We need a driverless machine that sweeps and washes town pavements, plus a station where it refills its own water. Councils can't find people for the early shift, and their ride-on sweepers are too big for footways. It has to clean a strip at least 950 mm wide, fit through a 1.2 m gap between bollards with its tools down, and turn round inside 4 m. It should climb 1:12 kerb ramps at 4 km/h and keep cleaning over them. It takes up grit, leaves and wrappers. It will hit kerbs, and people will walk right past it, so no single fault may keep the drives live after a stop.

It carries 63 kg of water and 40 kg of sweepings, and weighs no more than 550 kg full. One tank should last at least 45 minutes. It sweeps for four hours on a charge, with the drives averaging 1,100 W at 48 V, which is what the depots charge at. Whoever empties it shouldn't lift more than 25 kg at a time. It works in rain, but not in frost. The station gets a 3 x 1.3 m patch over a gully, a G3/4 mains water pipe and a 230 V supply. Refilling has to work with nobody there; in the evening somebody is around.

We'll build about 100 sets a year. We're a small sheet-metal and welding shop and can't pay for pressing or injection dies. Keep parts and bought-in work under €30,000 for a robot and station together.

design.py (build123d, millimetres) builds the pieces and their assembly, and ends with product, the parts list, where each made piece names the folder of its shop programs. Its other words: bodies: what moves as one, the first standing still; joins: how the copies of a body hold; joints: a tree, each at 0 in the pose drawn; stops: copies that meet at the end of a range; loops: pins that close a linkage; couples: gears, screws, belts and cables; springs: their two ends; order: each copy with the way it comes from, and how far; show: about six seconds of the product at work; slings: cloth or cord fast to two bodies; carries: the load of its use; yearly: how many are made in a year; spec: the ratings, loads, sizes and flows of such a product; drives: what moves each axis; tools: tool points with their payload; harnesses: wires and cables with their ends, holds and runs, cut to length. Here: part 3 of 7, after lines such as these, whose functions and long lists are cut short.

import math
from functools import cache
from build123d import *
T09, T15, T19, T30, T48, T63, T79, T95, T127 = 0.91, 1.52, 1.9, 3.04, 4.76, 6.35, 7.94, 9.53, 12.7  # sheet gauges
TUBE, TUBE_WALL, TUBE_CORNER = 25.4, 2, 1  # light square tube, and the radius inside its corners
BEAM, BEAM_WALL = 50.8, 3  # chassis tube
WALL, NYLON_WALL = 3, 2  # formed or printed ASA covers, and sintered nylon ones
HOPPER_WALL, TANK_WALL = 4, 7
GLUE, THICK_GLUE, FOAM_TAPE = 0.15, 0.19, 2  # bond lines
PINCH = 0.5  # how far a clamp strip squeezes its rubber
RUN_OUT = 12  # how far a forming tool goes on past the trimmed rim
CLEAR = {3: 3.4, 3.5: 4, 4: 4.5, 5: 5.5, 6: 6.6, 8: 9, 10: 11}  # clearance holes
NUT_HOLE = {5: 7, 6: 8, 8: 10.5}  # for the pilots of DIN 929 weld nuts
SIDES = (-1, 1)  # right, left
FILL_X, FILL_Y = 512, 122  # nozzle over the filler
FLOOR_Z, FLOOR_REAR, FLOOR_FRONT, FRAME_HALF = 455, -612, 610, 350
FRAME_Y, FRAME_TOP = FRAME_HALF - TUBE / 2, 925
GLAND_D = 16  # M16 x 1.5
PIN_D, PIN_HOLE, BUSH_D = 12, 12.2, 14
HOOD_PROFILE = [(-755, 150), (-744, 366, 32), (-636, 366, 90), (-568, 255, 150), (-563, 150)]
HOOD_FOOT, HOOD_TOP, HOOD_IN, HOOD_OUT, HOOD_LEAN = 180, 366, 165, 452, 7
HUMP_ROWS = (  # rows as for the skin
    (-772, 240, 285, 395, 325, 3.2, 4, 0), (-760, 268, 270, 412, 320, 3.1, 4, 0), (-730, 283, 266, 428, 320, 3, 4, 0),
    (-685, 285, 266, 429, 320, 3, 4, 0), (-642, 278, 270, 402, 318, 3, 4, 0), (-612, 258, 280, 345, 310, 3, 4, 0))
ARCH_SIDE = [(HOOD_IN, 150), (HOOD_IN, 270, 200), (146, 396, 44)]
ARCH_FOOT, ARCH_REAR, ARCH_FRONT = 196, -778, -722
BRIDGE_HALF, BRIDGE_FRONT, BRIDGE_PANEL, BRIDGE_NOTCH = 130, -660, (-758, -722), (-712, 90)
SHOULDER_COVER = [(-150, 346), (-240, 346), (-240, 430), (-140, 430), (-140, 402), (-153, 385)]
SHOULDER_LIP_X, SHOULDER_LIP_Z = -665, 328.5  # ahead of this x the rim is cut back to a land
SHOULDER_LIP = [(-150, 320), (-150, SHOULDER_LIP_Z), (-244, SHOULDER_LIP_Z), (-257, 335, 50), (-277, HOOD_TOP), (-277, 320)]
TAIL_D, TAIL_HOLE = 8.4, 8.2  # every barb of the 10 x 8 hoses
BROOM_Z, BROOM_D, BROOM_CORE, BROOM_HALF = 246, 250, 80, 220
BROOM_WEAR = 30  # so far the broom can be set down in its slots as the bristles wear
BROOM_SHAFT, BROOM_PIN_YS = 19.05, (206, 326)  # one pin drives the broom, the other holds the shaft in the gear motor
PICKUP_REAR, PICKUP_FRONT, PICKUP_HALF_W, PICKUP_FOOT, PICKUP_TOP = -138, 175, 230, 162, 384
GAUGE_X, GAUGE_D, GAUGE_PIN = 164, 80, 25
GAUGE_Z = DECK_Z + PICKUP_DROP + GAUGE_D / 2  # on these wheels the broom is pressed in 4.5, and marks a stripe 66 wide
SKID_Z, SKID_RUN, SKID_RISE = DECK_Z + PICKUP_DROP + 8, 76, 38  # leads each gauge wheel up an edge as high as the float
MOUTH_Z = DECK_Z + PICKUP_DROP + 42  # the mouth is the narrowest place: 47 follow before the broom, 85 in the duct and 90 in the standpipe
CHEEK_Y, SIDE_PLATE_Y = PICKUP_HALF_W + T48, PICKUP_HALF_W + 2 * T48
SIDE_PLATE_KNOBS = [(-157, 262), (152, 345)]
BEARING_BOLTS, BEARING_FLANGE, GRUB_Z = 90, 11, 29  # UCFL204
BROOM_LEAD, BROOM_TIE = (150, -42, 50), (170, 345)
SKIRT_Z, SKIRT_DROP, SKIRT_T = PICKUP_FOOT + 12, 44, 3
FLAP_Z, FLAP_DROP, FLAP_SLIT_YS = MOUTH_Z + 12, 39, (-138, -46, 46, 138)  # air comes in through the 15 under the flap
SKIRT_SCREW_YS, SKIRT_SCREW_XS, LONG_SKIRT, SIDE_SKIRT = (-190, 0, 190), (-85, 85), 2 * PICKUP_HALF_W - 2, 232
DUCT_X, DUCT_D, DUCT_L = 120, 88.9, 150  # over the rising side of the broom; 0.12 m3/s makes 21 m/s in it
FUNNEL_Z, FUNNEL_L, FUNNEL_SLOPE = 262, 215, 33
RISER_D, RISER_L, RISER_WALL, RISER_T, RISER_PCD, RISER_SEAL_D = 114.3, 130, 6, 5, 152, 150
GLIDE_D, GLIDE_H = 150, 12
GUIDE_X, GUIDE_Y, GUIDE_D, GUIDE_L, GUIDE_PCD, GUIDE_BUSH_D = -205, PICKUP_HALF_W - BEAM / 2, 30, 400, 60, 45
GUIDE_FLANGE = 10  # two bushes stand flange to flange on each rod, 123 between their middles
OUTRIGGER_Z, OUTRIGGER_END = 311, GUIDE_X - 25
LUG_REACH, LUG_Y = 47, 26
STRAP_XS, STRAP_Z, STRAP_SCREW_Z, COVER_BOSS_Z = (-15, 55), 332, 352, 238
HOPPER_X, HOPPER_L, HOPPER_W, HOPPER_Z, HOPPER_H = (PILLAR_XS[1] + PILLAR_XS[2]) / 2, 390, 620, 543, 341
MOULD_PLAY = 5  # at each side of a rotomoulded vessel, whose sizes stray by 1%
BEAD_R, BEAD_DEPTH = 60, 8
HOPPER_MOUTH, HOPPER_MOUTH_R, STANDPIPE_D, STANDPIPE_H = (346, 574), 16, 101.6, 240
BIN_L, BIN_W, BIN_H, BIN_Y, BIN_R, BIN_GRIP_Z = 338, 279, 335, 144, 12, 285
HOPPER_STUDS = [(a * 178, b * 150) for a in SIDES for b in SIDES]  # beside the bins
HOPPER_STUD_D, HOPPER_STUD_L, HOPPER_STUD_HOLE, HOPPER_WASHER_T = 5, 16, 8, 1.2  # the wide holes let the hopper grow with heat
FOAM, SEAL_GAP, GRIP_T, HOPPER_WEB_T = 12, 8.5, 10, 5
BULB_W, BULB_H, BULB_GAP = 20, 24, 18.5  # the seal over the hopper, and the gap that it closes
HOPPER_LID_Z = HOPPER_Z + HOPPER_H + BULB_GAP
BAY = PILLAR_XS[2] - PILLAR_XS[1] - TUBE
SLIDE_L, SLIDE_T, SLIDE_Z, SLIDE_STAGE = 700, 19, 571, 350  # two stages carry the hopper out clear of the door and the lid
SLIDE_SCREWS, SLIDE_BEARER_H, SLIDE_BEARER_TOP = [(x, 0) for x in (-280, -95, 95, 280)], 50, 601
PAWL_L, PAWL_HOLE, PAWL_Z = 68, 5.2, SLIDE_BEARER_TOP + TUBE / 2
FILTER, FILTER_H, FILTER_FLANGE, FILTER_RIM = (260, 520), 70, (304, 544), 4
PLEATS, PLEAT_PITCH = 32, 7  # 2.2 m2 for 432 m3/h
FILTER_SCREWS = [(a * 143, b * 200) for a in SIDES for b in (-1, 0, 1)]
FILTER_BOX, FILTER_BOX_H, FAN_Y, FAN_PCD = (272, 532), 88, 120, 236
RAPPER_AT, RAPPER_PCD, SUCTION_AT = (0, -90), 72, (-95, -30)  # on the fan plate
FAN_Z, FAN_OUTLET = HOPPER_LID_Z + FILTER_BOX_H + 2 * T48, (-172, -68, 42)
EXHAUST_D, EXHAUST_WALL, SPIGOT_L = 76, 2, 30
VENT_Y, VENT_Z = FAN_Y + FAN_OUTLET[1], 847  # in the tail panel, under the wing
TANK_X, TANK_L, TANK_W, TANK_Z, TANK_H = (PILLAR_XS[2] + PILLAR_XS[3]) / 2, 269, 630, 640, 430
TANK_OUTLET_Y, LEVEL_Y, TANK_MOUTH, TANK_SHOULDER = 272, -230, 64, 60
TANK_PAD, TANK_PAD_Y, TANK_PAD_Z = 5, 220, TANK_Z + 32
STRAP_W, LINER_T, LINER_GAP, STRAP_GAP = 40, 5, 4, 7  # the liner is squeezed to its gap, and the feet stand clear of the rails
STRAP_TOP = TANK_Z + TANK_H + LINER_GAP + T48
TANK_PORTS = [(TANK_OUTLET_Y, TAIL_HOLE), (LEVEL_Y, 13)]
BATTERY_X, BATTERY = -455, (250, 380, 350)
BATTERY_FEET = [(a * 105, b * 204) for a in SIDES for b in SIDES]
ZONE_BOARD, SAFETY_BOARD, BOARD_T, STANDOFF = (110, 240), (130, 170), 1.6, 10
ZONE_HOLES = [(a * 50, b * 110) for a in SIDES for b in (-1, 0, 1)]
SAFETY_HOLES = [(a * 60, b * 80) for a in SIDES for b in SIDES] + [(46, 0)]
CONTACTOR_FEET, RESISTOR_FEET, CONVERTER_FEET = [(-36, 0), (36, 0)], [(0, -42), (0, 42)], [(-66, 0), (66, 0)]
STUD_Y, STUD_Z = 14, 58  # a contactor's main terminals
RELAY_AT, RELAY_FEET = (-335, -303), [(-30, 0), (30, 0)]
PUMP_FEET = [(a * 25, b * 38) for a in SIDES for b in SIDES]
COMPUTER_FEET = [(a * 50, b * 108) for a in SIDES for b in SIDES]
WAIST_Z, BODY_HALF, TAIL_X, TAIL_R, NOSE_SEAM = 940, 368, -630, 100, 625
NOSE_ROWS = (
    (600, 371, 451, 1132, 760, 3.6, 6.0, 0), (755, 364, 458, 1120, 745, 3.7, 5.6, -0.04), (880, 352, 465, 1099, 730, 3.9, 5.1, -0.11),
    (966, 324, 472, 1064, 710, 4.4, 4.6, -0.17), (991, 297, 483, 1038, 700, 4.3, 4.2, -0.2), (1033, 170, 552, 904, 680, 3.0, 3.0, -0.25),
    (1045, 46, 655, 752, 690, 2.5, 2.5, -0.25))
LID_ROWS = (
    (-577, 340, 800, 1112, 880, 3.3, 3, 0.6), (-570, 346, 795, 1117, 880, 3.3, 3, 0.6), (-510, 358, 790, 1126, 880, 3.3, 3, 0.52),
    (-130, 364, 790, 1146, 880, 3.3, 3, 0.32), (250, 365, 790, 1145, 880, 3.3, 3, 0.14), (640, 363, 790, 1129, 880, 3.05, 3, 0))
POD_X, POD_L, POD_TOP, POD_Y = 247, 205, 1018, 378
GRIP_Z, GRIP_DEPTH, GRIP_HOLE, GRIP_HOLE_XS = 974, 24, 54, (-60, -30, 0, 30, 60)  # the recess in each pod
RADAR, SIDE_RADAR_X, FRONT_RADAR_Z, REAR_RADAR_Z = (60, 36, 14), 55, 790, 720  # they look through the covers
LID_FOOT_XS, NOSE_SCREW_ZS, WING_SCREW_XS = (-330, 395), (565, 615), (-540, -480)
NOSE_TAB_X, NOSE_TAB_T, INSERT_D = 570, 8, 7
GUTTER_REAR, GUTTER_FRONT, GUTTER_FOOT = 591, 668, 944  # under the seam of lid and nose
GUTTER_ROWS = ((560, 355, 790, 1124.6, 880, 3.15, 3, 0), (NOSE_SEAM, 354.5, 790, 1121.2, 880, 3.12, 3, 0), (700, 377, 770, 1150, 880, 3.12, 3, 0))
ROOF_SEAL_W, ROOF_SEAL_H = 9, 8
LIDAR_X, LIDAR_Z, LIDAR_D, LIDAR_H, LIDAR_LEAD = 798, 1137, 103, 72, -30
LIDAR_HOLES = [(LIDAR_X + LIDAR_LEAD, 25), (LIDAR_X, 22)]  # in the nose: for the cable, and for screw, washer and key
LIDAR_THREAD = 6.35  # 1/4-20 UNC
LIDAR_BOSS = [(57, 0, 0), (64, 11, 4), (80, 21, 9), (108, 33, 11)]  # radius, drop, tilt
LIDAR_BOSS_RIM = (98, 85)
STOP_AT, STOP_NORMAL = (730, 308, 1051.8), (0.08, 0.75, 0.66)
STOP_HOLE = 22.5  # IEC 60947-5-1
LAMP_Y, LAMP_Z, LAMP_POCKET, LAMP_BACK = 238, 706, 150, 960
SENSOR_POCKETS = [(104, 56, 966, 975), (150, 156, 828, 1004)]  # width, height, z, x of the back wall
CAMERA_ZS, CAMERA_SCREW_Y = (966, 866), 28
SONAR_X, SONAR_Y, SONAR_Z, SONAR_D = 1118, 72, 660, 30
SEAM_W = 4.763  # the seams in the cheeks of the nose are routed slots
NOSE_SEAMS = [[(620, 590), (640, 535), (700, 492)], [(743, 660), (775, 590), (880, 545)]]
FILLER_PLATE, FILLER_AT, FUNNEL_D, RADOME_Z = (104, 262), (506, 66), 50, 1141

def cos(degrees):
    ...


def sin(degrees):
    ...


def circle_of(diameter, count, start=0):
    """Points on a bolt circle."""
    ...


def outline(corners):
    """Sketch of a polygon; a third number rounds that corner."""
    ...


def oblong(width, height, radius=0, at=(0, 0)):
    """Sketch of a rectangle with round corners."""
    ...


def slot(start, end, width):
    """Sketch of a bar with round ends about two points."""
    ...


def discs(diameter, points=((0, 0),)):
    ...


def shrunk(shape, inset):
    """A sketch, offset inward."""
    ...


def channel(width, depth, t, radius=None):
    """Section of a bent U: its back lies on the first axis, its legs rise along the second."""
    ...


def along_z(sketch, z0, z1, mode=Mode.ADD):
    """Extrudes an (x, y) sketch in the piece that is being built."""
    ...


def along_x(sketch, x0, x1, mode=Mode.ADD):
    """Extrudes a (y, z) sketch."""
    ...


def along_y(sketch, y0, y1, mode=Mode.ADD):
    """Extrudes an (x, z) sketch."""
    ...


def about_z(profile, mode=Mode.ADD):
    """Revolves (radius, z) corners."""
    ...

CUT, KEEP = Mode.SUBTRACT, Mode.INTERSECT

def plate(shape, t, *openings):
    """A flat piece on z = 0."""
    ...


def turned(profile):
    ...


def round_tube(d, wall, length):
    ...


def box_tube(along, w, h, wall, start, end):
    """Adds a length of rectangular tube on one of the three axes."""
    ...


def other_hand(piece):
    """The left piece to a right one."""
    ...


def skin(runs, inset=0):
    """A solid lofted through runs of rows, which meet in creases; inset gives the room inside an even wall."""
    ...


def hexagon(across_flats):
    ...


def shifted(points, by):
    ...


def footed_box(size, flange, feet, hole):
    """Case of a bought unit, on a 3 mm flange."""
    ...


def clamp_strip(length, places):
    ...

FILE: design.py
def arch_outline(inset):
    return shrunk(outline(ARCH_SIDE + [(-y, *rest) for y, *rest in ARCH_SIDE[::-1]]), inset)


def hump(inset, right, left):
    """A length of the cover that rises from the hood over the lift."""
    with BuildPart() as body:
        along_y(oblong(300, 300, at=(-700, 350)), right, left)
        add(skin((HUMP_ROWS,), inset), mode=KEEP)
    return body.part


@cache
def hood_shoulder():
    """The right one. It lies on the hood's flat top; the adhesive fills the wider gap down the sides."""
    with BuildPart() as room:
        add(hump(NYLON_WALL, -HOOD_OUT, -BRIDGE_HALF - NYLON_WALL))
        along_x(arch_outline(-NYLON_WALL), -800, -600, CUT)
    with BuildPart() as shoulder:
        add(hump(0, -HOOD_OUT, -BRIDGE_HALF))
        along_x(arch_outline(0), -800, -600, CUT)
        add(room.part, mode=CUT)
        along_y(Pos(0, -GLUE) * shrunk(outline(HOOD_PROFILE), -2 * GLUE), -HOOD_OUT, 0, CUT)
        along_x(outline(SHOULDER_LIP), SHOULDER_LIP_X, -600, CUT)
    return shoulder.part


def make_right_hood_shoulder():
    return hood_shoulder()


def make_left_hood_shoulder():
    return other_hand(hood_shoulder())


def make_shoulder_cover():
    with BuildPart() as cover:
        along_x(outline(SHOULDER_COVER), -800, -735)
        add(skin((HUMP_ROWS,), -GLUE - NYLON_WALL), mode=KEEP)
        add(skin((HUMP_ROWS,), -GLUE), mode=CUT)
        along_x(arch_outline(-1), -800, -600, CUT)
    return cover.part


def make_hood_bridge():
    """Spans the lift between the two shoulders, with a sunk panel, and a notch over the upper link."""
    half, (notch_x, notch_w) = BRIDGE_HALF - GLUE, BRIDGE_NOTCH
    with BuildPart() as panel:
        along_x(oblong(2 * half - 8, 200, at=(0, 400)), *BRIDGE_PANEL)
        add(skin((HUMP_ROWS,), 1.2), mode=CUT)
    with BuildPart() as bridge:
        add(hump(0, -half, half))
        along_x(oblong(400, 100, at=(0, ARCH_SIDE[-1][1] + 50)), -800, BRIDGE_FRONT, KEEP)
        add([hump(4, WALL - half, half - WALL), panel.part], mode=CUT)
        along_z(oblong(200, notch_w, 12, (notch_x + 100, 0)), 300, 500, CUT)
    return bridge.part


def make_hood_arch():
    opening = outline([(-140, 140), (-118, 352, 34), (118, 352, 34), (140, 140)])
    with BuildPart() as arch:
        along_x(arch_outline(GLUE), ARCH_REAR, ARCH_FRONT)
        fillet(arch.faces().sort_by(Axis.X)[0].edges().sort_by(Axis.Z)[1:], 8)
        along_x(arch_outline(4), ARCH_REAR + 5, ARCH_FRONT, CUT)
        along_x(shrunk(opening, -WALL), ARCH_REAR, ARCH_FRONT)
        along_x(opening, ARCH_REAR, ARCH_FRONT, CUT)
        split(bisect_by=Plane.XY.offset(ARCH_FOOT))
    return arch.part


# ======================================================================== pickup

def make_broom_housing():
    """The broom carries litter up behind the flap and throws it into the duct."""
    length, middle = PICKUP_FRONT - PICKUP_REAR, (PICKUP_FRONT + PICKUP_REAR) / 2
    y, z = BROOM_TIE
    with BuildPart() as housing:
        along_y(Pos(middle, PICKUP_TOP) * Rot(0, 0, 180) * channel(length, PICKUP_TOP - PICKUP_FOOT, T30), -PICKUP_HALF_W, PICKUP_HALF_W)
        along_z(oblong(20, 2 * PICKUP_HALF_W, at=(PICKUP_FRONT, 0)), PICKUP_FOOT, MOUTH_Z, CUT)
        along_z(discs(DUCT_D - 2 * TUBE_WALL, [(DUCT_X, 0)]), PICKUP_TOP - T30, PICKUP_TOP, CUT)
        along_x(discs(NUT_HOLE[5], [(y, SKIRT_Z) for y in SKIRT_SCREW_YS]), PICKUP_REAR, 0, CUT)
        along_x(discs(NUT_HOLE[5], [(y, FLAP_Z) for y in SKIRT_SCREW_YS]), 0, PICKUP_FRONT, CUT)
        for s in SIDES:
            along_x(slot((y - 3, z + s * 7), (y + 3, z + s * 7), 4), 0, PICKUP_FRONT, CUT)
    return housing.part


def make_broom_cheek():
    """An arch that the broom passes through; its ear braces an outrigger, and its toe carries a gauge wheel and runs on as the skid."""
    ear = [(OUTRIGGER_END, OUTRIGGER_Z + 29, 6), (OUTRIGGER_END, OUTRIGGER_Z - 29, 6), (PICKUP_REAR, 200, 10)]
    tip = GAUGE_X + SKID_RUN
    toe = [(GAUGE_X - 40, PICKUP_FOOT, 10), (GAUGE_X - 12, SKID_Z, 10), (GAUGE_X, SKID_Z, 20), (tip, SKID_Z + SKID_RISE, 5), (tip, SKID_Z + SKID_RISE + 12, 5),
           (GAUGE_X + 16, GAUGE_Z + 50, 10), (GAUGE_X + 16, PICKUP_TOP, 4)]
    shape = outline([(PICKUP_REAR, PICKUP_TOP, 6), *ear, (PICKUP_REAR, PICKUP_FOOT), *toe])
    arch = [discs(BROOM_D + 4, [(0, BROOM_Z)]), oblong(204, 40, at=(0, PICKUP_FOOT))]
    return plate(shape, T48, *arch, discs(6, SIDE_PLATE_KNOBS), discs(10, [(GAUGE_X, GAUGE_Z)]))


def make_broom_side_plate():
    """Carries the gear motor or the bearing in slots. With its two knobs and the grub screw undone, the right one comes off, and the broom slides out."""
    half = SIDE_SKIRT / 2
    shape = outline([(half, PICKUP_FOOT, 4), (131, 207, 20), (170, 230, 10), (170, PICKUP_TOP - 2, 20), (-72, PICKUP_TOP - 2, 20),
                     (-175, 280, 20), (-175, 245, 20), (-half, PICKUP_FOOT, 4)])
    slots = [oblong(CLEAR[10], BROOM_WEAR + 14, 1.5, (s * BEARING_BOLTS / 2, BROOM_Z - BROOM_WEAR / 2)) for s in SIDES]
    screws = [(x, SKIRT_Z) for x in SKIRT_SCREW_XS] + [(x, STRAP_SCREW_Z) for x in STRAP_XS]
    return plate(shape, T48, slot((0, BROOM_Z), (0, BROOM_Z - BROOM_WEAR), 26), *slots, discs(CLEAR[6], SIDE_PLATE_KNOBS), discs(5, screws))


def make_funnel_plate():
    """Turns what the end of the broom throws up toward the duct; its y runs up the slope."""
    wall = PICKUP_FRONT - T30
    return plate(outline([(wall, 0), (wall, FUNNEL_L - 6), (wall - 6, FUNNEL_L), (60, FUNNEL_L, 5), (60, 188, 5), (108, 120, 150), (132, 40, 150), (132, 0)]), T19)


def make_outrigger():
    """Its upper wall holds a guide rod sideways, and the rod is screwed down on its lower one."""
    with BuildPart() as outrigger:
        box_tube(along_x, BEAM, BEAM, BEAM_WALL, OUTRIGGER_END, PICKUP_REAR)
        along_z(discs(GUIDE_D, [(GUIDE_X, 0)]), 0, BEAM, CUT)
        along_z(discs(CLEAR[8], [(GUIDE_X, 0)]), -BEAM, 0, CUT)
    return outrigger.part


def make_gauge_wheel():
    r, hub = GAUGE_D / 2, GAUGE_PIN - 0.5
    return turned([(PIN_D / 2 + 0.02, 0), (14, 0), (14, 2), (r, 2, 5), (r, hub - 2, 5), (14, hub - 2), (14, hub), (PIN_D / 2 + 0.02, hub)])


def make_duct():
    return round_tube(DUCT_D, TUBE_WALL, DUCT_L)


def make_lift_lug():
    return plate(outline([(0, -22), (LUG_REACH + 15, -15, 13), (LUG_REACH + 15, 15, 13), (0, 22)]), T63, discs(PIN_HOLE, [(LUG_REACH, 0)]))


def make_guide_rod():
    return turned([(4, 0), (GUIDE_D / 2, 0), (GUIDE_D / 2, GUIDE_L - 1), (GUIDE_D / 2 - 1, GUIDE_L), (0, GUIDE_L), (0, 20), (4, 20)])


def make_guide_bush():
    """LMF30LUU. A pair bears 670 N m as a couple, and the rod fills both over the whole stroke."""
    bore, r = GUIDE_D / 2 + 0.02, GUIDE_BUSH_D / 2
    with BuildPart() as bush:
        about_z([(bore, -113), (r, -113), (r, 0), (37, 0), (37, GUIDE_FLANGE), (bore, GUIDE_FLANGE)])
        along_z(discs(CLEAR[6], circle_of(GUIDE_PCD, 4, 45)), 0, GUIDE_FLANGE, CUT)
    return bush.part


def make_broom_shaft():
    with BuildPart() as shaft:
        along_y(discs(BROOM_SHAFT), -SIDE_PLATE_Y - 38, BROOM_PIN_YS[1] + 9)
        along_z(discs(6, [(0, y) for y in BROOM_PIN_YS]), -BROOM_SHAFT, BROOM_SHAFT, CUT)
    return shaft.part


def make_broom():
    """Slides on its shaft until the slot in its end takes the pin; the bearing keeps it there."""
    with BuildSketch() as rows:
        Circle(BROOM_CORE / 2)
        with PolarLocations(BROOM_D / 4, 8, 22.5):
            Rectangle(BROOM_D / 2, 10)
    with BuildPart() as broom:
        along_y(rows.sketch, -BROOM_HALF, BROOM_HALF)
        along_y(discs(24), -SIDE_PLATE_Y - 2.2, -BROOM_HALF)
        along_y(discs(BROOM_SHAFT + 0.1), -SIDE_PLATE_Y - 3, BROOM_HALF, CUT)
        along_y(oblong(6.1, 44), BROOM_PIN_YS[0] - 3.05, BROOM_HALF, CUT)
    return broom.part


def make_spring_pin():
    return turned([(1.8, -20), (3, -20), (3, 20), (1.8, 20)])


def oval_flange():
    along_z(outline([(-72, 0, 11), (0, -34, 30), (72, 0, 11), (0, 34, 30)]), 0, BEARING_FLANGE)
    along_z(discs(12, circle_of(BEARING_BOLTS, 2)), 0, BEARING_FLANGE, CUT)


def make_bearing_screw():
    """DIN 603 M10 x 30: its square neck slides in the slot, so the nut is worked from outside alone."""
    with BuildPart() as screw:
        about_z([(0, -30), (5, -30), (5, 0), (12, 0), (12, 1), (6, 5, 10), (0, 5)])
        along_z(oblong(10.2, 10.2, 1), -4, 0)
    return screw.part


def make_bearing_housing():
    """UCFL204-12."""
    with BuildPart() as housing:
        oval_flange()
        along_z(discs(58), BEARING_FLANGE, 25.5)
        about_z([(0, 0), (15, 0), (15, 7.95), (19.05, 7.95), (19.05, 22.05), (15, 22.05), (15, 26), (0, 26)], CUT)
    return housing.part


def make_bearing_ring():
    with BuildPart() as ring:
        about_z([(BROOM_SHAFT / 2, 2.3), (14.5, 2.3), (14.5, 8), (19, 8), (19, 22), (14.5, 22), (14.5, 33.3), (BROOM_SHAFT / 2, 33.3)])
        along_x(discs(6, [(0, GRUB_Z)]), 0, 15, CUT)
    return ring.part


def make_grub_screw():
    """ISO 4026 M6 x 6."""
    with BuildPart() as screw:
        about_z([(0, -6), (2.4, -6), (3, -5.4), (3, 0), (0, 0)])
        along_z(hexagon(3), -2.3, 0, CUT)
    return screw.part


def make_broom_motor():
    """Right-angle gear motor on the bearing's bolt pattern; its y runs down."""
    end, axis = BROOM_LEAD[0], BROOM_LEAD[1:]
    with BuildPart() as motor:
        oval_flange()
        along_z(slot((0, 0), (0, axis[0] - 4), 58), BEARING_FLANGE, 80)
        along_x(discs(58, [axis]), 0, end - 10)
        along_x(discs(14, [axis]), end - 10, end)
        about_z([(0, 0), (15.05, 0), (15.05, 29.95), (24, 29.95), (24, 60.05), (15.05, 60.05), (15.05, 80), (0, 80)], CUT)
    return motor.part


def make_broom_output():
    r, pin = BROOM_SHAFT / 2 + 0.02, BROOM_PIN_YS[1] - SIDE_PLATE_Y
    with BuildPart() as output:
        about_z([(r, 2), (15, 2), (15, 30), (23, 30), (23, 60), (15, 60), (15, pin + 9), (r, pin + 9)])
        along_y(discs(6, [(0, pin)]), -20, 20, CUT)
    return output.part


def skirt(length, places, drop=SKIRT_DROP, slits=()):
    return plate(outline([(-length / 2, 10), (length / 2, 10), (length / 2, -drop), (-length / 2, -drop)]), SKIRT_T,
                 *[slot((p, -4), (p, 2), CLEAR[5]) for p in places], *[slot((p, -18), (p, -drop - 5), 2) for p in slits])


def make_rear_skirt():
    return skirt(LONG_SKIRT, SKIRT_SCREW_YS)


def make_front_skirt():
    """A slit flap, whose fingers fold in before grit, leaves and wrappers; the wall behind it keeps cans and bottles out."""
    return skirt(LONG_SKIRT, SKIRT_SCREW_YS, FLAP_DROP, FLAP_SLIT_YS)


def make_side_skirt():
    return skirt(SIDE_SKIRT, SKIRT_SCREW_XS)


def make_long_skirt_strip():
    return clamp_strip(LONG_SKIRT, SKIRT_SCREW_YS)


def make_side_skirt_strip():
    return clamp_strip(SIDE_SKIRT, SKIRT_SCREW_XS)

def make_cover_strap():
    """Reaches from a side plate over the bearing or the gear motor and carries a broom cover; x runs inboard, z down."""
    reach, drop, rise, half = FRAME_HALF - SIDE_PLATE_Y, STRAP_Z - COVER_BOSS_Z, STRAP_SCREW_Z - STRAP_Z, (STRAP_XS[1] - STRAP_XS[0]) / 2
    section = outline([(0, drop + 14), (0, 0, 2 * T30), (reach - T30, 0, T30), (reach - T30, -rise - 12), (reach, -rise - 12), (reach, T30, 2 * T30),
                       (T30, T30, T30), (T30, drop + 14)])
    with BuildPart() as strap:
        along_y(section, -half - 13, half + 13)
        along_x(discs(CLEAR[5], [(s * half, z) for s in SIDES for z in (drop, -rise)]), 0, reach, CUT)
    return strap.part


COLLAR_Z = HOPPER_Z - GLIDE_H - SEAL_GAP


def make_riser():
    """The duct rises and falls in it with 6.7 of room all round."""
    return round_tube(RISER_D, RISER_WALL, RISER_L)


def make_riser_flange():
    return plate(discs(RISER_PCD + 20), RISER_T, discs(RISER_D + 0.2), discs(CLEAR[6], circle_of(RISER_PCD, 3)))


def make_riser_collar():
    return plate(discs(RISER_SEAL_D), RISER_T, discs(RISER_D + 0.2))


def make_riser_seal():
    """Soft semi-closed EPDM, which seals the glide ring and presses it up with 40 N; nothing slides on the foam."""
    return plate(discs(RISER_SEAL_D), FOAM, discs(RISER_D - 1))


def make_glide_ring():
    """Floats on the end of the riser; the hopper's floor rides up its cone."""
    bore, r = RISER_D / 2 + 0.5, GLIDE_D / 2
    return turned([(bore, 0), (r, 0), (r, 4), (r - 11, GLIDE_H, 3), (bore, GLIDE_H)])


def make_duct_cuff():
    """Grips the foot of the riser; its lip wipes the duct."""
    lip, grip = DUCT_D / 2 - 0.2, RISER_D / 2 - 0.3
    return turned([(lip, -2), (grip + 4, -2, 2), (grip + 4, 22), (grip, 22), (grip, 0), (lip, 0)])


# ======================================================================== hopper, tank and electrics

def stiffening_beads(length, height, inset):
    """Two shallow beads across each of the large walls of a moulded vessel."""
    along_y(discs(2 * (BEAD_R + inset), [(s * (length / 2 + BEAD_R - BEAD_DEPTH), k * height / 3) for s in SIDES for k in (1, 2)]), -400, 400, CUT)


def hopper_body(inset=0):
    with BuildPart() as body:
        along_z(oblong(HOPPER_L - 2 * inset, HOPPER_W - 2 * inset), inset, HOPPER_H - inset)
        fillet(body.edges(), 8 - inset)
        stiffening_beads(HOPPER_L, HOPPER_H, inset)
    return body.part


def hopper_openings():
    return oblong(*HOPPER_MOUTH, HOPPER_MOUTH_R), discs(STANDPIPE_D - 2 * RISER_WALL, [(DUCT_X - HOPPER_X, 0)])


def make_hopper():
    mouth, inlet = hopper_openings()
    with BuildPart() as hopper:
        add(hopper_body())
        add(hopper_body(HOPPER_WALL), mode=CUT)
        along_z(mouth, HOPPER_H - HOPPER_WALL, HOPPER_H, CUT)
        along_z(inlet, 0, HOPPER_WALL, CUT)
        along_z(discs(HOPPER_STUD_HOLE, HOPPER_STUDS), 0, HOPPER_WALL, CUT)
    return hopper.part


def make_hopper_stud():
    """Self-clinching, its head flush under the drawer. Four hold the hopper down against the fan's suction"""
    return plate(discs(HOPPER_STUD_D), HOPPER_STUD_L)


def make_hopper_washer():
    """ISO 7093 M5."""
    return plate(discs(15), HOPPER_WASHER_T, discs(5.3))


def make_standpipe():
    """Straight and open, so that it can be pushed clear from above once the drawer is out."""
    return round_tube(STANDPIPE_D, RISER_WALL, STANDPIPE_H)


def bin_body(inset=0):
    """The right bin, which stands half round the standpipe. Turned over, the same moulding gives the left one."""
    with BuildPart() as body:
        with BuildSketch(Plane.XY.offset(inset)) as plan:
            Rectangle(BIN_L - 2 * inset, BIN_W - 2 * inset)
            add(discs(STANDPIPE_D + 6 + 2 * inset, [(DUCT_X - HOPPER_X, BIN_Y)]), mode=CUT)
            fillet(plan.vertices(), BIN_R - inset)
        extrude(amount=BIN_H - 2 * inset)
        fillet(body.edges().filter_by(Axis.Z, reverse=True), 8 - inset)
        stiffening_beads(BIN_L, BIN_H, inset)
    return body.part


def bin_openings():
    """The open top, seen from above, and the window that the sweepings fly in by, seen from the side."""
    width = BIN_L - 2 * BIN_R - 4
    return oblong(width, BIN_W + 2 * BIN_R, 8, (0, 2 * BIN_R)), oblong(width, 110, 8, (0, STANDPIPE_H + 55))


@cache
def make_right_bin():
    top, window = bin_openings()
    with BuildPart() as tub:
        add(bin_body())
        add(bin_body(HOPPER_WALL), mode=CUT)
        along_z(top, BIN_H - HOPPER_WALL - 2, BIN_H, CUT)
        along_y(window, BIN_Y - STANDPIPE_D / 2 - 10, BIN_Y, CUT)
    return tub.part


def make_left_bin():
    return other_hand(make_right_bin())


def make_hopper_grip():
    return plate(outline([(-70, 0), (70, 0), (62, 36, 10), (-62, 36, 10)]), GRIP_T, oblong(96, 48, 8))


def hopper_web(reach):
    """Parts the two bins, and keeps the fan's suction from lifting the hopper's floor off the riser seal."""
    return plate(outline([(STANDPIPE_D / 2, 0), (reach, 0), (reach, STANDPIPE_H, 5), (STANDPIPE_D / 2, STANDPIPE_H)]), HOPPER_WEB_T)


def make_hopper_web():
    return hopper_web(BIN_L / 2 + DUCT_X - HOPPER_X)


def make_short_hopper_web():
    return hopper_web(BIN_L / 2 - DUCT_X + HOPPER_X)


def make_drawer():
    """The hopper is bolted into it, and only its bins are lifted out to be emptied; the slot in its floor passes the riser."""
    width, length, relief, middle = BAY - 2 * SLIDE_T, HOPPER_W + 2 * (MOULD_PLAY + T19), 3 * T19, DUCT_X - HOPPER_X
    with BuildPart() as drawer:
        along_y(channel(width, 55, T19), relief - length / 2, length / 2 - relief)
        along_x(channel(length, 85, T19), relief - width / 2, width / 2 - relief)
        along_z(slot((middle, 0), (middle, length), GLIDE_D + 10), 0, 85, CUT)
        along_z(oblong(width, 2 * relief, at=(middle + width / 2, length / 2)), 0, 85, CUT)
        along_x(discs(CLEAR[5], shifted(SLIDE_SCREWS, (0, SLIDE_Z - HOPPER_Z + T19))), -width, width, CUT)
        along_z(discs(HOPPER_STUD_D, HOPPER_STUDS), 0, T19, CUT)
    return drawer.part


def slide_member(stage, play=0, mode=Mode.ADD):
    """The middle (0) or inner (1) member of a telescopic slide with its stop lug or, with play, the way that it runs in."""
    foot, neck, low, step, top = ((47, 41, 6.1, 11, 17.5), (33, 27, 8.6, 14, SLIDE_T))[stage]
    along_z(oblong(SLIDE_L, foot + 2 * play), low - play, step + play, mode)
    along_z(oblong(SLIDE_L, neck + 2 * play), step, top, mode)
    along_x(oblong(6 + 2 * play, 3 + 2 * play, at=(10, low)), 5 - SLIDE_L / 2, 15 - SLIDE_L / 2 + SLIDE_STAGE * bool(play), mode)


def make_slide_outer():
    with BuildPart() as member:
        along_z(oblong(SLIDE_L, 53), 0, 13.5)
        slide_member(0, 0.05, CUT)
        along_z(discs(5, SLIDE_SCREWS), 0, 7, CUT)
    return member.part


def make_slide_middle():
    with BuildPart() as member:
        slide_member(0)
        slide_member(1, 0.05, CUT)
    return member.part


def make_slide_inner():
    with BuildPart() as member:
        slide_member(1)
        along_z(discs(5, SLIDE_SCREWS), 0, SLIDE_T, CUT)
    return member.part


def make_hopper_pawl():
    """Drops in front of the drawer once that is pushed home, and lies on the edge of the slide's bearer."""
    half = TUBE / 2
    return plate(outline([(-PAWL_L, -half, 4), (half, -half, 12.5), (half, half, 12.5), (-PAWL_L, half, 4)]), T63, discs(PAWL_HOLE))


def make_runner_stop():
    return plate(oblong(24, 32, at=(0, 16)), T30)


def make_hopper_seal():
    """A soft, flocked bulb that the hopper's round edge glides under; its 1.9 m press with 55 N in all. The hollow is left out"""
    inner = [size - 4 for size in HOPPER_MOUTH]
    with BuildPart() as seal:
        add(plate(oblong(*[size + 2 * BULB_W for size in inner], HOPPER_MOUTH_R + BULB_W), BULB_H, oblong(*inner, HOPPER_MOUTH_R)))
        fillet(seal.edges().group_by(Axis.Z)[0], BULB_W / 2 - 1)
    return seal.part


def make_filter():
    """Goes into its box from below, with the drawer out. The rapper strikes its spine, and the dust drops into the bins."""
    with BuildPart() as cassette:
        along_z(oblong(*FILTER_FLANGE, 10), -FILTER_RIM, 0)
        along_z(oblong(*FILTER, 4), 0, FILTER_H)
        with BuildSketch():
            with GridLocations((PLEATS / 2 + 2) * PLEAT_PITCH, 0, 2, 1), GridLocations(PLEAT_PITCH, 0, PLEATS // 2, 1):
                Rectangle(PLEAT_PITCH / 2, FILTER[1] - 20)
        extrude(amount=FILTER_H, mode=CUT)
        along_z(discs(CLEAR[5], FILTER_SCREWS), -FILTER_RIM, 0, CUT)
    return cassette.part


def make_leaf_screen():
    """Clamps the filter's flange and keeps leaves off its pleats. It is blind over the standpipe, where it turns the stream into the two bins."""
    places = [p for p in GridLocations(15, 72, 16, 7) if abs(p.position.X + HOPPER_X - DUCT_X) > 70 or abs(p.position.Y) > 80]
    with BuildPart() as screen:
        with BuildSketch():
            RectangleRounded(*FILTER_FLANGE, 10)
            with Locations(*places):
                SlotOverall(68, 11, rotation=90, mode=CUT)
            add(discs(CLEAR[5], FILTER_SCREWS), mode=CUT)
        extrude(amount=T15)
    return screen.part


def make_filter_screw():
    """DIN 653 M5 x 12."""
    return turned([(0, -12), (2.5, -12), (2.5, 0), (10, 0), (10, 4, 0.5), (0, 4)])


def make_fan_plate():
    screws = shifted(circle_of(FAN_PCD, 4), (0, FAN_Y)) + shifted(circle_of(RAPPER_PCD, 4, 45), RAPPER_AT)
    return plate(oblong(FILTER_BOX[0] + 8, FILTER_BOX[1] + 8, 8), T48, discs(120, [(0, FAN_Y)]), discs(5, screws), discs(14, [RAPPER_AT]), discs(GLAND_D, [SUCTION_AT]))


def make_filter_rapper():
    """Its gasketed flange lies on the fan plate, and its plunger on the filter's spine."""
    with BuildPart() as rapper:
        about_z([(0, HOPPER_LID_Z + FILTER_H - FAN_Z), (6, HOPPER_LID_Z + FILTER_H - FAN_Z), (6, 0), (43, 0), (43, 3), (26, 3), (26, 64, 4), (0, 64)])
        along_x(discs(14, [(0, 40)]), -36, 0)
        along_z(discs(CLEAR[5], circle_of(RAPPER_PCD, 4, 45)), 0, 3, CUT)
    return rapper.part


def make_suction_sensor():
    """Rising suction starts the rapper; if it stays high, the duct is blocked or the bins are full, and the robot drives home."""
    return turned([(0, -8), (GLAND_D / 2, -8), (GLAND_D / 2, 0), (12, 0), (12, 36, 2), (0, 36)])


def make_fan_case():
    end, axis = FAN_OUTLET[0], FAN_OUTLET[1:]
    with BuildPart() as case:
        along_z(discs(FAN_PCD + 18), 0, 3)
        along_z(discs(216), 3, 82)
        along_x(discs(EXHAUST_D, [axis]), end, 0)  # outlet, toward the tail
        along_z(discs(100), 82, 126)
        along_x(discs(14, [(0, 108)]), -60, 0)
        about_z([(0, 0), (60, 0), (60, 6), (105, 6), (105, 71), (6.05, 71), (6.05, 83.95), (26, 83.95), (26, 100.05), (0, 100.05)], CUT)
        along_x(discs(EXHAUST_D - 7, [axis]), end, -3, CUT)
        along_z(discs(CLEAR[5], circle_of(FAN_PCD, 4)), 0, 3, CUT)
    return case.part


def make_exhaust_hose():
    """Leads the fan's air over the electrics, under the tail rail and out of the body."""
    start, top, turn = HOPPER_X + FAN_OUTLET[0] + SPIGOT_L, FAN_Z + FAN_OUTLET[2], TAIL_X + 40
    r = (top - VENT_Z) / 2
    with BuildPart() as hose:
        with BuildLine(Plane.XZ) as path:
            Line((start, top), (turn + 2 * r, top))
            TangentArc((turn + 2 * r, top), (turn + r, top - r), tangent=(-1, 0))
            TangentArc((turn + r, top - r), (turn, VENT_Z), tangent=(0, -1))
            Line((turn, VENT_Z), (TAIL_X + WALL + 2, VENT_Z))
        with BuildSketch(Plane((start, 0, top), z_dir=(-1, 0, 0))):
            Circle(EXHAUST_D / 2 + EXHAUST_WALL)
            Circle((EXHAUST_D - PINCH) / 2, mode=CUT)  # stretched over the spigots
        sweep(path=path.wire())
    return hose.part


def make_exhaust_clip():
    """DIN 3017."""
    r = EXHAUST_D / 2 + EXHAUST_WALL
    with BuildPart() as clip:
        along_z(discs(2 * r + 1.4), -4.5, 4.5)
        along_z(oblong(10, 22, 2, (r + 4, 0)), -6, 6)
        along_z(discs(2 * r - 0.2), -6, 6, CUT)
    return clip.part


def make_exhaust_vent():
    """Its flange lies on z = 0, outside the tail panel."""
    r, end = EXHAUST_D / 2, -WALL - 2 - SPIGOT_L
    with BuildPart() as vent:
        with BuildSketch(Plane.XY.offset(-6)):
            with GridLocations(0, 10, 1, 7):
                Rectangle(EXHAUST_D, 1.5)  # louvres
            Circle(r - 1, mode=KEEP)
        extrude(amount=9)
        about_z([(r - 2, end), (r, end), (r, 0), (r + 11, 0), (r + 9, 4), (r - 2, 4)])
    return vent.part


def make_fan_wheel():
    with BuildPart() as wheel:
        about_z([(0, 62), (90, 62), (90, 65), (6, 65), (6, 84), (25, 84), (25, 100), (0, 100)])
        with BuildSketch(Plane.XY.offset(12)):
            with PolarLocations(64, 7):
                Rectangle(56, 2, rotation=50)
        extrude(amount=50)
    return wheel.part


def tank_body(inset=0):
    with BuildPart() as body:
        half = TANK_W / 2 - inset
        along_x(outline([(-half, inset, 20 - inset), (half, inset, 20 - inset), (half, TANK_H - inset, TANK_SHOULDER - inset), (-half, TANK_H - inset, TANK_SHOULDER - inset)]),
                inset - TANK_L / 2, TANK_L / 2 - inset)
        fillet(body.edges().filter_by(Axis.X, reverse=True), 14 - inset)
        stiffening_beads(TANK_L, TANK_H, inset)
    return body.part


def tank_mouth():
    return discs(TANK_MOUTH, [(FILL_X - TANK_X, FILL_Y)])


def make_funnel_seal():
    """The tank vents and overflows through the funnel only; what spills runs off the roof or into its gutter."""
    bore, seat = FUNNEL_D / 2 - 1, TANK_MOUTH / 2 + 0.3
    return turned([(bore, -11), (seat, -11), (seat, 0), (seat + 6, 0), (seat + 6, 4), (bore + 3, 4), (bore, 0)])


def make_tank():
    with BuildPart() as tank:
        add(tank_body())
        add(tank_body(TANK_WALL), mode=CUT)
        along_z(tank_mouth(), TANK_H - TANK_WALL, TANK_H, CUT)
        for y, d in TANK_PORTS:
            along_z(discs(d, [(0, y)]), 0, TANK_WALL, CUT)
    return tank.part


def tank_arch(off, foot, *bend):
    """One side of a line that runs over the tank, so far off it."""
    return [(TANK_W / 2 + off, TANK_Z + TANK_H + off, TANK_SHOULDER + off), (TANK_W / 2 + off, foot, *bend)]


def both_sides(half):
    return outline(half + [(-y, *rest) for y, *rest in half[::-1]])


def make_tank_strap():
    """Lies on both shoulders of the tank, and its screws draw it tight with 500 N each. Its tongue carries the antenna."""
    foot, toe = FRAME_TOP + STRAP_GAP, FRAME_HALF - 2
    inner, outer = tank_arch(LINER_GAP, foot, 2 * T48), tank_arch(LINER_GAP + T48, foot + T48, T48)
    with BuildPart() as strap:
        along_x(both_sides([*inner, (toe, foot), (toe, foot + T48), *outer[::-1]]), -STRAP_W / 2, STRAP_W / 2)
        along_z(oblong(100, 70, 8, (FILLER_AT[0] - TANK_X - 15, 0)), STRAP_TOP - T48, STRAP_TOP)
        along_z(discs(CLEAR[5], [(0, s * FRAME_Y) for s in SIDES]), foot, foot + T48, CUT)
    return strap.part


def make_strap_liner():
    foot = FRAME_TOP + 50
    with BuildPart() as liner:
        along_x(both_sides(tank_arch(LINER_GAP - LINER_T, foot) + tank_arch(LINER_GAP, foot)[::-1]), -STRAP_W / 2, STRAP_W / 2)
    return liner.part


def make_tank_pad():
    """On the runners: takes up the tank's play fore and aft."""
    return plate(oblong(40, 24, 3), TANK_PAD)


def make_level_sensor():
    return turned([(0, -8), (6.4, -8), (6.4, 0), (14, 0), (14, 6), (10, 6), (10, 26), (0, 26)])


def make_pump():
    """Diaphragm pump: suction toward +x, delivery toward -x."""
    with BuildPart() as pump:
        along_z(oblong(74, 94, 6), 0, 3)
        along_z(oblong(60, 40), 3, 20)
        along_x(discs(62, [(0, 42)]), -85, 30)
        along_x(oblong(62, 76, 12, (0, 52)), 30, 78)
        along_x(discs(TAIL_D, [(0, 50)]), 78, 92)
        along_x(discs(TAIL_D, [(0, 82)]), 10, 30)
        along_z(discs(13, [(0, -22)]), 50, 80)
        along_z(discs(CLEAR[5], PUMP_FEET), 0, 3, CUT)
    return pump.part


BATTERY_POLES = {"plus": (-60, -120), "minus": (-60, -40), "aux": (-60, 120), "charge": (-100, 165), "data": (-30, 165)}


def make_battery():
    with BuildPart() as battery:
        add(footed_box(BATTERY, (BATTERY[0], 436), BATTERY_FEET, CLEAR[8]))
        along_z(discs(24, BATTERY_POLES.values()), BATTERY[2], BATTERY[2] + 10)
        along_z(discs(8, [BATTERY_POLES["plus"], BATTERY_POLES["minus"]]), BATTERY[2], BATTERY[2] + 26)
        along_x(discs(44, [(-100, 270)]), BATTERY[0] / 2, BATTERY[0] / 2 + 8)  # isolator
        along_x(oblong(10, 40, 3, (-100, 270)), BATTERY[0] / 2, BATTERY[0] / 2 + 24)
        for s in SIDES:  # hand holds
            along_y(oblong(110, 28, 10, (0, BATTERY[2] - 50)), s * BATTERY[1] / 2 - 18, s * BATTERY[1] / 2 + 18, CUT)
    return battery.part


def make_contactor():
    with BuildPart() as contactor:
        along_z(slot(*CONTACTOR_FEET, 18), 0, 3)
        along_z(discs(56), 0, STUD_Z)
        along_z(discs(8, [(0, s * STUD_Y) for s in SIDES]), STUD_Z, STUD_Z + 16)
        along_z(discs(CLEAR[5], CONTACTOR_FEET), 0, 3, CUT)
    return contactor.part


def make_precharge_resistor():
    return footed_box((26, 65, 24), (26, 98), RESISTOR_FEET, CLEAR[5])


def make_precharge_relay():
    return footed_box((44, 30, 34), (74, 30), RELAY_FEET, CLEAR[5])


def make_sounder():
    """Screwed into the floor from below."""
    return turned([(0, -12), (GLAND_D / 2, -12), (GLAND_D / 2, 0), (22, 0), (22, 24, 3), (6, 24), (6, 20), (0, 20)])


def make_radar():
    """Its face lies on z = 0, against the inside of a cover; its socket points to +x."""
    with BuildPart() as radar:
        along_z(oblong(*RADAR[:2], 5), 0, RADAR[2])
        along_x(discs(8, [(0, RADAR[2] - 5)]), 0, RADAR[0] / 2 + 6)
    return radar.part


def make_charge_socket():
    """Touch-proof sleeves under a screw cap; its flange lies on z = 0, outside the quarter."""
    with BuildPart() as socket:
        about_z([(0, -24), (GLAND_D / 2, -24), (GLAND_D / 2, 0), (12, 0), (12, 4), (8, 4), (8, 5), (10, 5), (10, 16, 2), (0, 16)])
        along_z(discs(2, circle_of(20.6, 12)), 5, 16, CUT)
    return socket.part


def make_converter():
    with BuildPart() as converter:
        add(footed_box((116, 76, 40), (148, 76), CONVERTER_FEET, CLEAR[5]))
        with Locations((0, 0, 40)):
            with GridLocations(0, 10, 1, 7):
                Box(116, 6, 16, mode=CUT)
    return converter.part


def make_computer():
    with BuildPart() as computer:
        add(footed_box((130, 200, 62), (130, 232), COMPUTER_FEET, CLEAR[5]))
        with Locations((35, 0, 62)):
            with GridLocations(0, 12, 1, 15):
                Box(60, 7, 20, mode=CUT)
    return computer.part


def make_zone_board():
    return plate(oblong(*ZONE_BOARD), BOARD_T, discs(3.2, ZONE_HOLES))


def make_safety_board():
    return plate(oblong(*SAFETY_BOARD), BOARD_T, discs(3.2, SAFETY_HOLES))


# ======================================================================== skin

def nose_body(inset=0):
    """A narrow band blends the flanks into the face."""
    return skin((NOSE_ROWS[:4], NOSE_ROWS[3:5], NOSE_ROWS[4:]), inset)


def stop_seat(side):
    """Where a stop button sits, square to the shoulder of the nose."""
    normal = Vector(STOP_NORMAL[0], side * STOP_NORMAL[1], STOP_NORMAL[2])
    return Plane((STOP_AT[0], side * STOP_AT[1], STOP_AT[2]), x_dir=normal.cross(Vector(1, 0, 0)), z_dir=normal).location


def nose_windows(inset=0):
    """The two lamp pockets, the two sensor pockets and the two sonars, seen from the front."""
    lamps = [discs(LAMP_POCKET - 2 * inset, [(s * LAMP_Y, LAMP_Z)]) for s in SIDES]
    sonars = [discs(SONAR_D + GLUE, [(s * SONAR_Y, SONAR_Z)]) for s in SIDES]
    return lamps + [oblong(w - 2 * inset, h - 2 * inset, 16 - inset, (0, z)) for w, h, z, _ in SENSOR_POCKETS] + sonars


def make_nose():
    with BuildPart() as nose:
        add(nose_body())
        add(nose_body(WALL), mode=CUT)
        split(bisect_by=Plane.YZ.offset(NOSE_SEAM))
        with BuildSketch(Plane.YZ.offset(LAMP_BACK - 20)):
            add(nose_windows())
        extrude(amount=220, mode=CUT)
        with Locations(*[stop_seat(s) for s in SIDES]):
            Cylinder(STOP_HOLE / 2, 20, mode=CUT)
        for x, d in LIDAR_HOLES:
            along_z(discs(d, [(x, 0)]), LIDAR_Z - 50, LIDAR_Z, CUT)
        with BuildSketch(mode=Mode.PRIVATE) as seams:
            for points in NOSE_SEAMS:
                SlotArc(Edge.make_three_point_arc(*points), SEAM_W)
        along_y(seams.sketch, -400, -280, CUT)
        along_y(seams.sketch, 280, 400, CUT)
    return nose.part


def make_lidar_boss():
    # Bonded on, as it would lock the nose on its forming tool
    with BuildPart() as boss:
        for radius, drop, tilt in LIDAR_BOSS:
            with BuildSketch(Pos(LIDAR_X, 0, LIDAR_Z - drop) * Rot(0, tilt, 0)):
                Circle(radius)
        loft()
        with BuildSketch(Pos(LIDAR_X - 2, 0, LIDAR_Z)):
            Ellipse(*LIDAR_BOSS_RIM)  # leaves no feather edge
        extrude(amount=-60, mode=KEEP)
        add(nose_body(-GLUE / 2), mode=CUT)
        along_z(discs(96, [(LIDAR_X, 0)]), LIDAR_Z - 60, LIDAR_Z - 5, CUT)
        along_z(discs(CLEAR[6], [(LIDAR_X, 0)]), LIDAR_Z - 5, LIDAR_Z, CUT)
        along_z(discs(18, [(LIDAR_X + LIDAR_LEAD, 0)]), LIDAR_Z - 5, LIDAR_Z, CUT)
    return boss.part


def make_lidar_base():
    with BuildPart() as base:
        along_z(discs(LIDAR_D), 0, 20)
        along_z(discs(3, circle_of(LIDAR_D, 24)), 3, 17, CUT)  # cooling flutes
        along_z(discs(17.6, [(LIDAR_LEAD, 0)]), -8, 0)  # the cable outlet also clocks it
        along_z(discs(LIDAR_THREAD), 0, 8, CUT)
    return base.part


def make_lidar_window():
    return turned([(0, 20), (LIDAR_D / 2 - 1, 20), (LIDAR_D / 2 - 1, 60), (0, 60)])


def make_lidar_cap():
    return turned([(0, 60), (LIDAR_D / 2, 60), (LIDAR_D / 2, LIDAR_H, 2), (0, LIDAR_H)])


def nose_pocket(window, back):
    """A cup that lines a window of the nose and ends flush with it."""
    with BuildPart() as pocket:
        along_x(nose_windows(GLUE)[window], back - WALL, 1200)
        along_x(nose_windows(WALL)[window], back, 1200, CUT)
        add(nose_body(), mode=KEEP)
    return pocket.part


@cache
def make_right_lamp_pocket():
    with BuildPart() as pocket:
        add(nose_pocket(0, LAMP_BACK))
        along_x(discs(GLAND_D + 0.5, [(-LAMP_Y, LAMP_Z)]), LAMP_BACK - WALL, LAMP_BACK, CUT)
    return pocket.part


def make_left_lamp_pocket():
    return other_hand(make_right_lamp_pocket())


def sensor_pocket(index):
    width, _, _, back = SENSOR_POCKETS[index]
    z = CAMERA_ZS[index]
    with BuildPart() as pocket:
        add(nose_pocket(2 + index, back))
        if index:
            along_x(oblong(width - WALL, 8, at=(0, z - 34)), back, back + 55)  # shelf
        along_x(discs(CLEAR[4], [(s * CAMERA_SCREW_Y, z) for s in SIDES]), back - WALL, back, CUT)
        along_x(discs(20, [(0, z)]), back - WALL, back, CUT)
    return pocket.part


def make_upper_sensor_pocket():
    return sensor_pocket(0)


def make_lower_sensor_pocket():
    return sensor_pocket(1)


def make_camera():
    with BuildPart() as camera:
        along_x(oblong(84, 28, 12), 0, 22)
        along_x(discs(16, [(-26, 0), (26, 0)]), 22, 25)
        along_x(discs(9), -8, 0)
        along_x(discs(4, [(s * CAMERA_SCREW_Y, 0) for s in SIDES]), 0, 9, CUT)
    return camera.part


def make_headlamp():
    return turned([(0, -14), (GLAND_D / 2, -14), (GLAND_D / 2, 0), (38, 0), (42, 22), (36, 26), (0, 28)])


def make_sonar():
    return turned([(0, -40), (SONAR_D / 2, -40), (SONAR_D / 2, 0, 2), (10, 0), (10, -2), (0, -2)])


def make_stop_body():
    return turned([(0, -15), (11, -15), (11, 0), (14.75, 0), (14.75, 11), (0, 11)])


def make_stop_head():
    return turned([(0, 11), (8, 11), (8, 28), (19, 28), (19, 39, 9), (0, 39)])


def make_stop_nut():
    return turned([(11, -6), (14, -6), (14, 0), (11, 0)])


def make_stop_contacts():
    with BuildPart() as contacts:
        along_z(oblong(29, 29, 2), -21, -15)
        along_z(oblong(20, 38), -47, -21)
    return contacts.part


def nose_block(low, high):
    """Adds a block that is bonded inside the nose and lies against the front of the frame."""
    along_z(outline([(FLOOR_FRONT, -327), (FLOOR_FRONT, -350), (NOSE_SEAM + 2, -350), (NOSE_SEAM + 2, -375), (670, -375), (670, -345), (632, -338), (626, -327)]), low, high)
    add(nose_body(WALL + GLUE), mode=KEEP)


@cache
def make_right_nose_foot():
    """Screwed to the front pillar below the tank, where a hand reaches in from the door"""
    with BuildPart() as foot:
        nose_block(NOSE_SCREW_ZS[0] - 15, NOSE_SCREW_ZS[1] + 35)
        along_x(discs(3.8, [(-FRAME_Y, z) for z in NOSE_SCREW_ZS]), FLOOR_FRONT, 640, CUT)
    return foot.part


def make_left_nose_foot():
    return other_hand(make_right_nose_foot())


@cache
def make_right_nose_tab():
    """Screwed down on the top rail, in the open once the lid is off"""
    with BuildPart() as tab:
        nose_block(FRAME_TOP - 80, FRAME_TOP + NOSE_TAB_T)
        along_x(oblong(23, NOSE_TAB_T, at=(-338.5, FRAME_TOP + NOSE_TAB_T / 2)), NOSE_TAB_X - 12, FLOOR_FRONT)
        along_z(discs(CLEAR[5], [(NOSE_TAB_X, -FRAME_Y)]), FRAME_TOP, FRAME_TOP + NOSE_TAB_T, CUT)
    return tab.part


def make_left_nose_tab():
    return other_hand(make_right_nose_tab())


def roof_body(inset=0):
    return skin((LID_ROWS[:2], LID_ROWS[1:3], LID_ROWS[2:]), inset)


def roof_band(body, rear, front, foot, flare=0):
    """What lies of a body between two cross planes, above a level; flare leans the planes."""
    with BuildPart() as band:
        along_y(outline([(rear - flare, foot), (front + flare, foot), (front, 1150), (rear, 1150)]), -400, 400)
        add(body, mode=KEEP)
    return band.part


def gutter_body(inset=0):
    """The floor under the seam, and a ramp up to the land that is bonded to the nose."""
    with BuildPart() as room:
        along_x(oblong(800, 900, at=(0, 800)), GUTTER_ROWS[0][0], NOSE_SEAM - 5)
        add(nose_body(WALL + THICK_GLUE + inset))
    with BuildPart() as body:
        add(roof_band(skin((GUTTER_ROWS[:2], GUTTER_ROWS[1:]), inset), GUTTER_REAR - RUN_OUT, GUTTER_FRONT + RUN_OUT, GUTTER_FOOT - RUN_OUT, 10))
        add(room.part, mode=KEEP)
    return body.part


def make_roof_gutter():
    """Bonded into the nose, it laps 30 under the lid; what runs into the seam drains down both flanks, outside the canopy"""
    with BuildPart() as gutter:
        add(roof_band(gutter_body(), GUTTER_REAR, GUTTER_FRONT, GUTTER_FOOT))
        add(gutter_body(WALL), mode=CUT)
    return gutter.part


def make_roof_seal():
    """The rear wall of the gutter; the lid squeezes it by 30%"""
    with BuildPart() as seal:
        add(roof_band(skin((GUTTER_ROWS[:2],), -ROOF_SEAL_H), GUTTER_REAR + 1, GUTTER_REAR + 1 + ROOF_SEAL_W, GUTTER_FOOT))
        add(skin((GUTTER_ROWS[:2],)), mode=CUT)
    return seal.part


def pod_face(side=-1):
    return Plane((POD_X, side * POD_Y, WAIST_Z), x_dir=(-side, 0, 0), z_dir=(0, side * cos(4), sin(4)))


def lid_body(inset=0):
    """The roof with the hand pod at each side."""
    deep, flare, high = 60, 24, POD_TOP - WAIST_Z
    grow = deep * sin(flare) / cos(flare) - inset / cos(flare)
    with BuildPart() as pod:
        extrude(pod_face().offset(-deep) * oblong(POD_L + 2 * grow, 2 * (high + grow), 26 + grow), amount=deep - inset, taper=flare)
        fillet(pod.faces().sort_by(Axis.Y)[0].edges(), 14 - inset)
    with BuildPart() as body:
        add(roof_body(inset))
        add([pod.part, pod.part.mirror(Plane.XZ)])
    return body.part


def funnel_opening():
    return discs(FUNNEL_D + 2, [(FILL_X, FILL_Y)])


def grip_seat(side):
    return pod_face(side).location * Pos(0, GRIP_Z - WAIST_Z, 0)


def make_lid_grip():
    """A cup for the fingers. Its flange lies on z = 0, over a window of overlapping sawn holes"""
    ends = [(x, 0) for x in (GRIP_HOLE_XS[0], GRIP_HOLE_XS[-1])]
    with BuildPart() as grip:
        along_z(slot(*ends, GRIP_HOLE + 10), 0, NYLON_WALL)
        along_z(slot(*ends, GRIP_HOLE - 10), -GRIP_DEPTH, 0)
        along_z(slot(*ends, GRIP_HOLE - 10 - 2 * NYLON_WALL), NYLON_WALL - GRIP_DEPTH, NYLON_WALL, CUT)
    return grip.part


def make_lid():
    with BuildPart() as lid:
        add(lid_body())
        along_z(outline([(-700, -400), (NOSE_SEAM - 4, -400), (NOSE_SEAM - 4, 400), (-700, 400)]), WAIST_Z, 1200, KEEP)
        add(lid_body(WALL), mode=CUT)
        along_z(funnel_opening(), 1100, 1200, CUT)
        with BuildSketch(*[grip_seat(s) for s in SIDES]):
            add(discs(GRIP_HOLE, [(x, 0) for x in GRIP_HOLE_XS]))
        extrude(amount=2 * WALL, both=True, mode=CUT)
    return lid.part


def lid_foot(x):
    """Bonded inside the lid. A knob behind the door holds it to the top rail; with the four undone, the lid lifts off by its pods"""
    with BuildPart() as foot:
        along_x(outline([(-327, FRAME_TOP), (-FRAME_HALF, FRAME_TOP), (-FRAME_HALF, WAIST_Z + 2), (-370, WAIST_Z + 2), (-370, 980), (-345, 980), (-327, 945)]), x - 25, x + 25)
        add(roof_body(WALL + GLUE), mode=KEEP)
        along_z(discs(INSERT_D, [(x, -FRAME_Y)]), FRAME_TOP, FRAME_TOP + 14, CUT)
    return foot.part


def make_lid_insert():
    return plate(discs(INSERT_D + 0.06), 9.5, discs(5))


@cache
def make_rear_right_lid_foot():
    return lid_foot(LID_FOOT_XS[0])


def make_rear_left_lid_foot():
    return other_hand(make_rear_right_lid_foot())


@cache
def make_front_right_lid_foot():
    return lid_foot(LID_FOOT_XS[1])


def make_front_left_lid_foot():
    return other_hand(make_front_right_lid_foot())
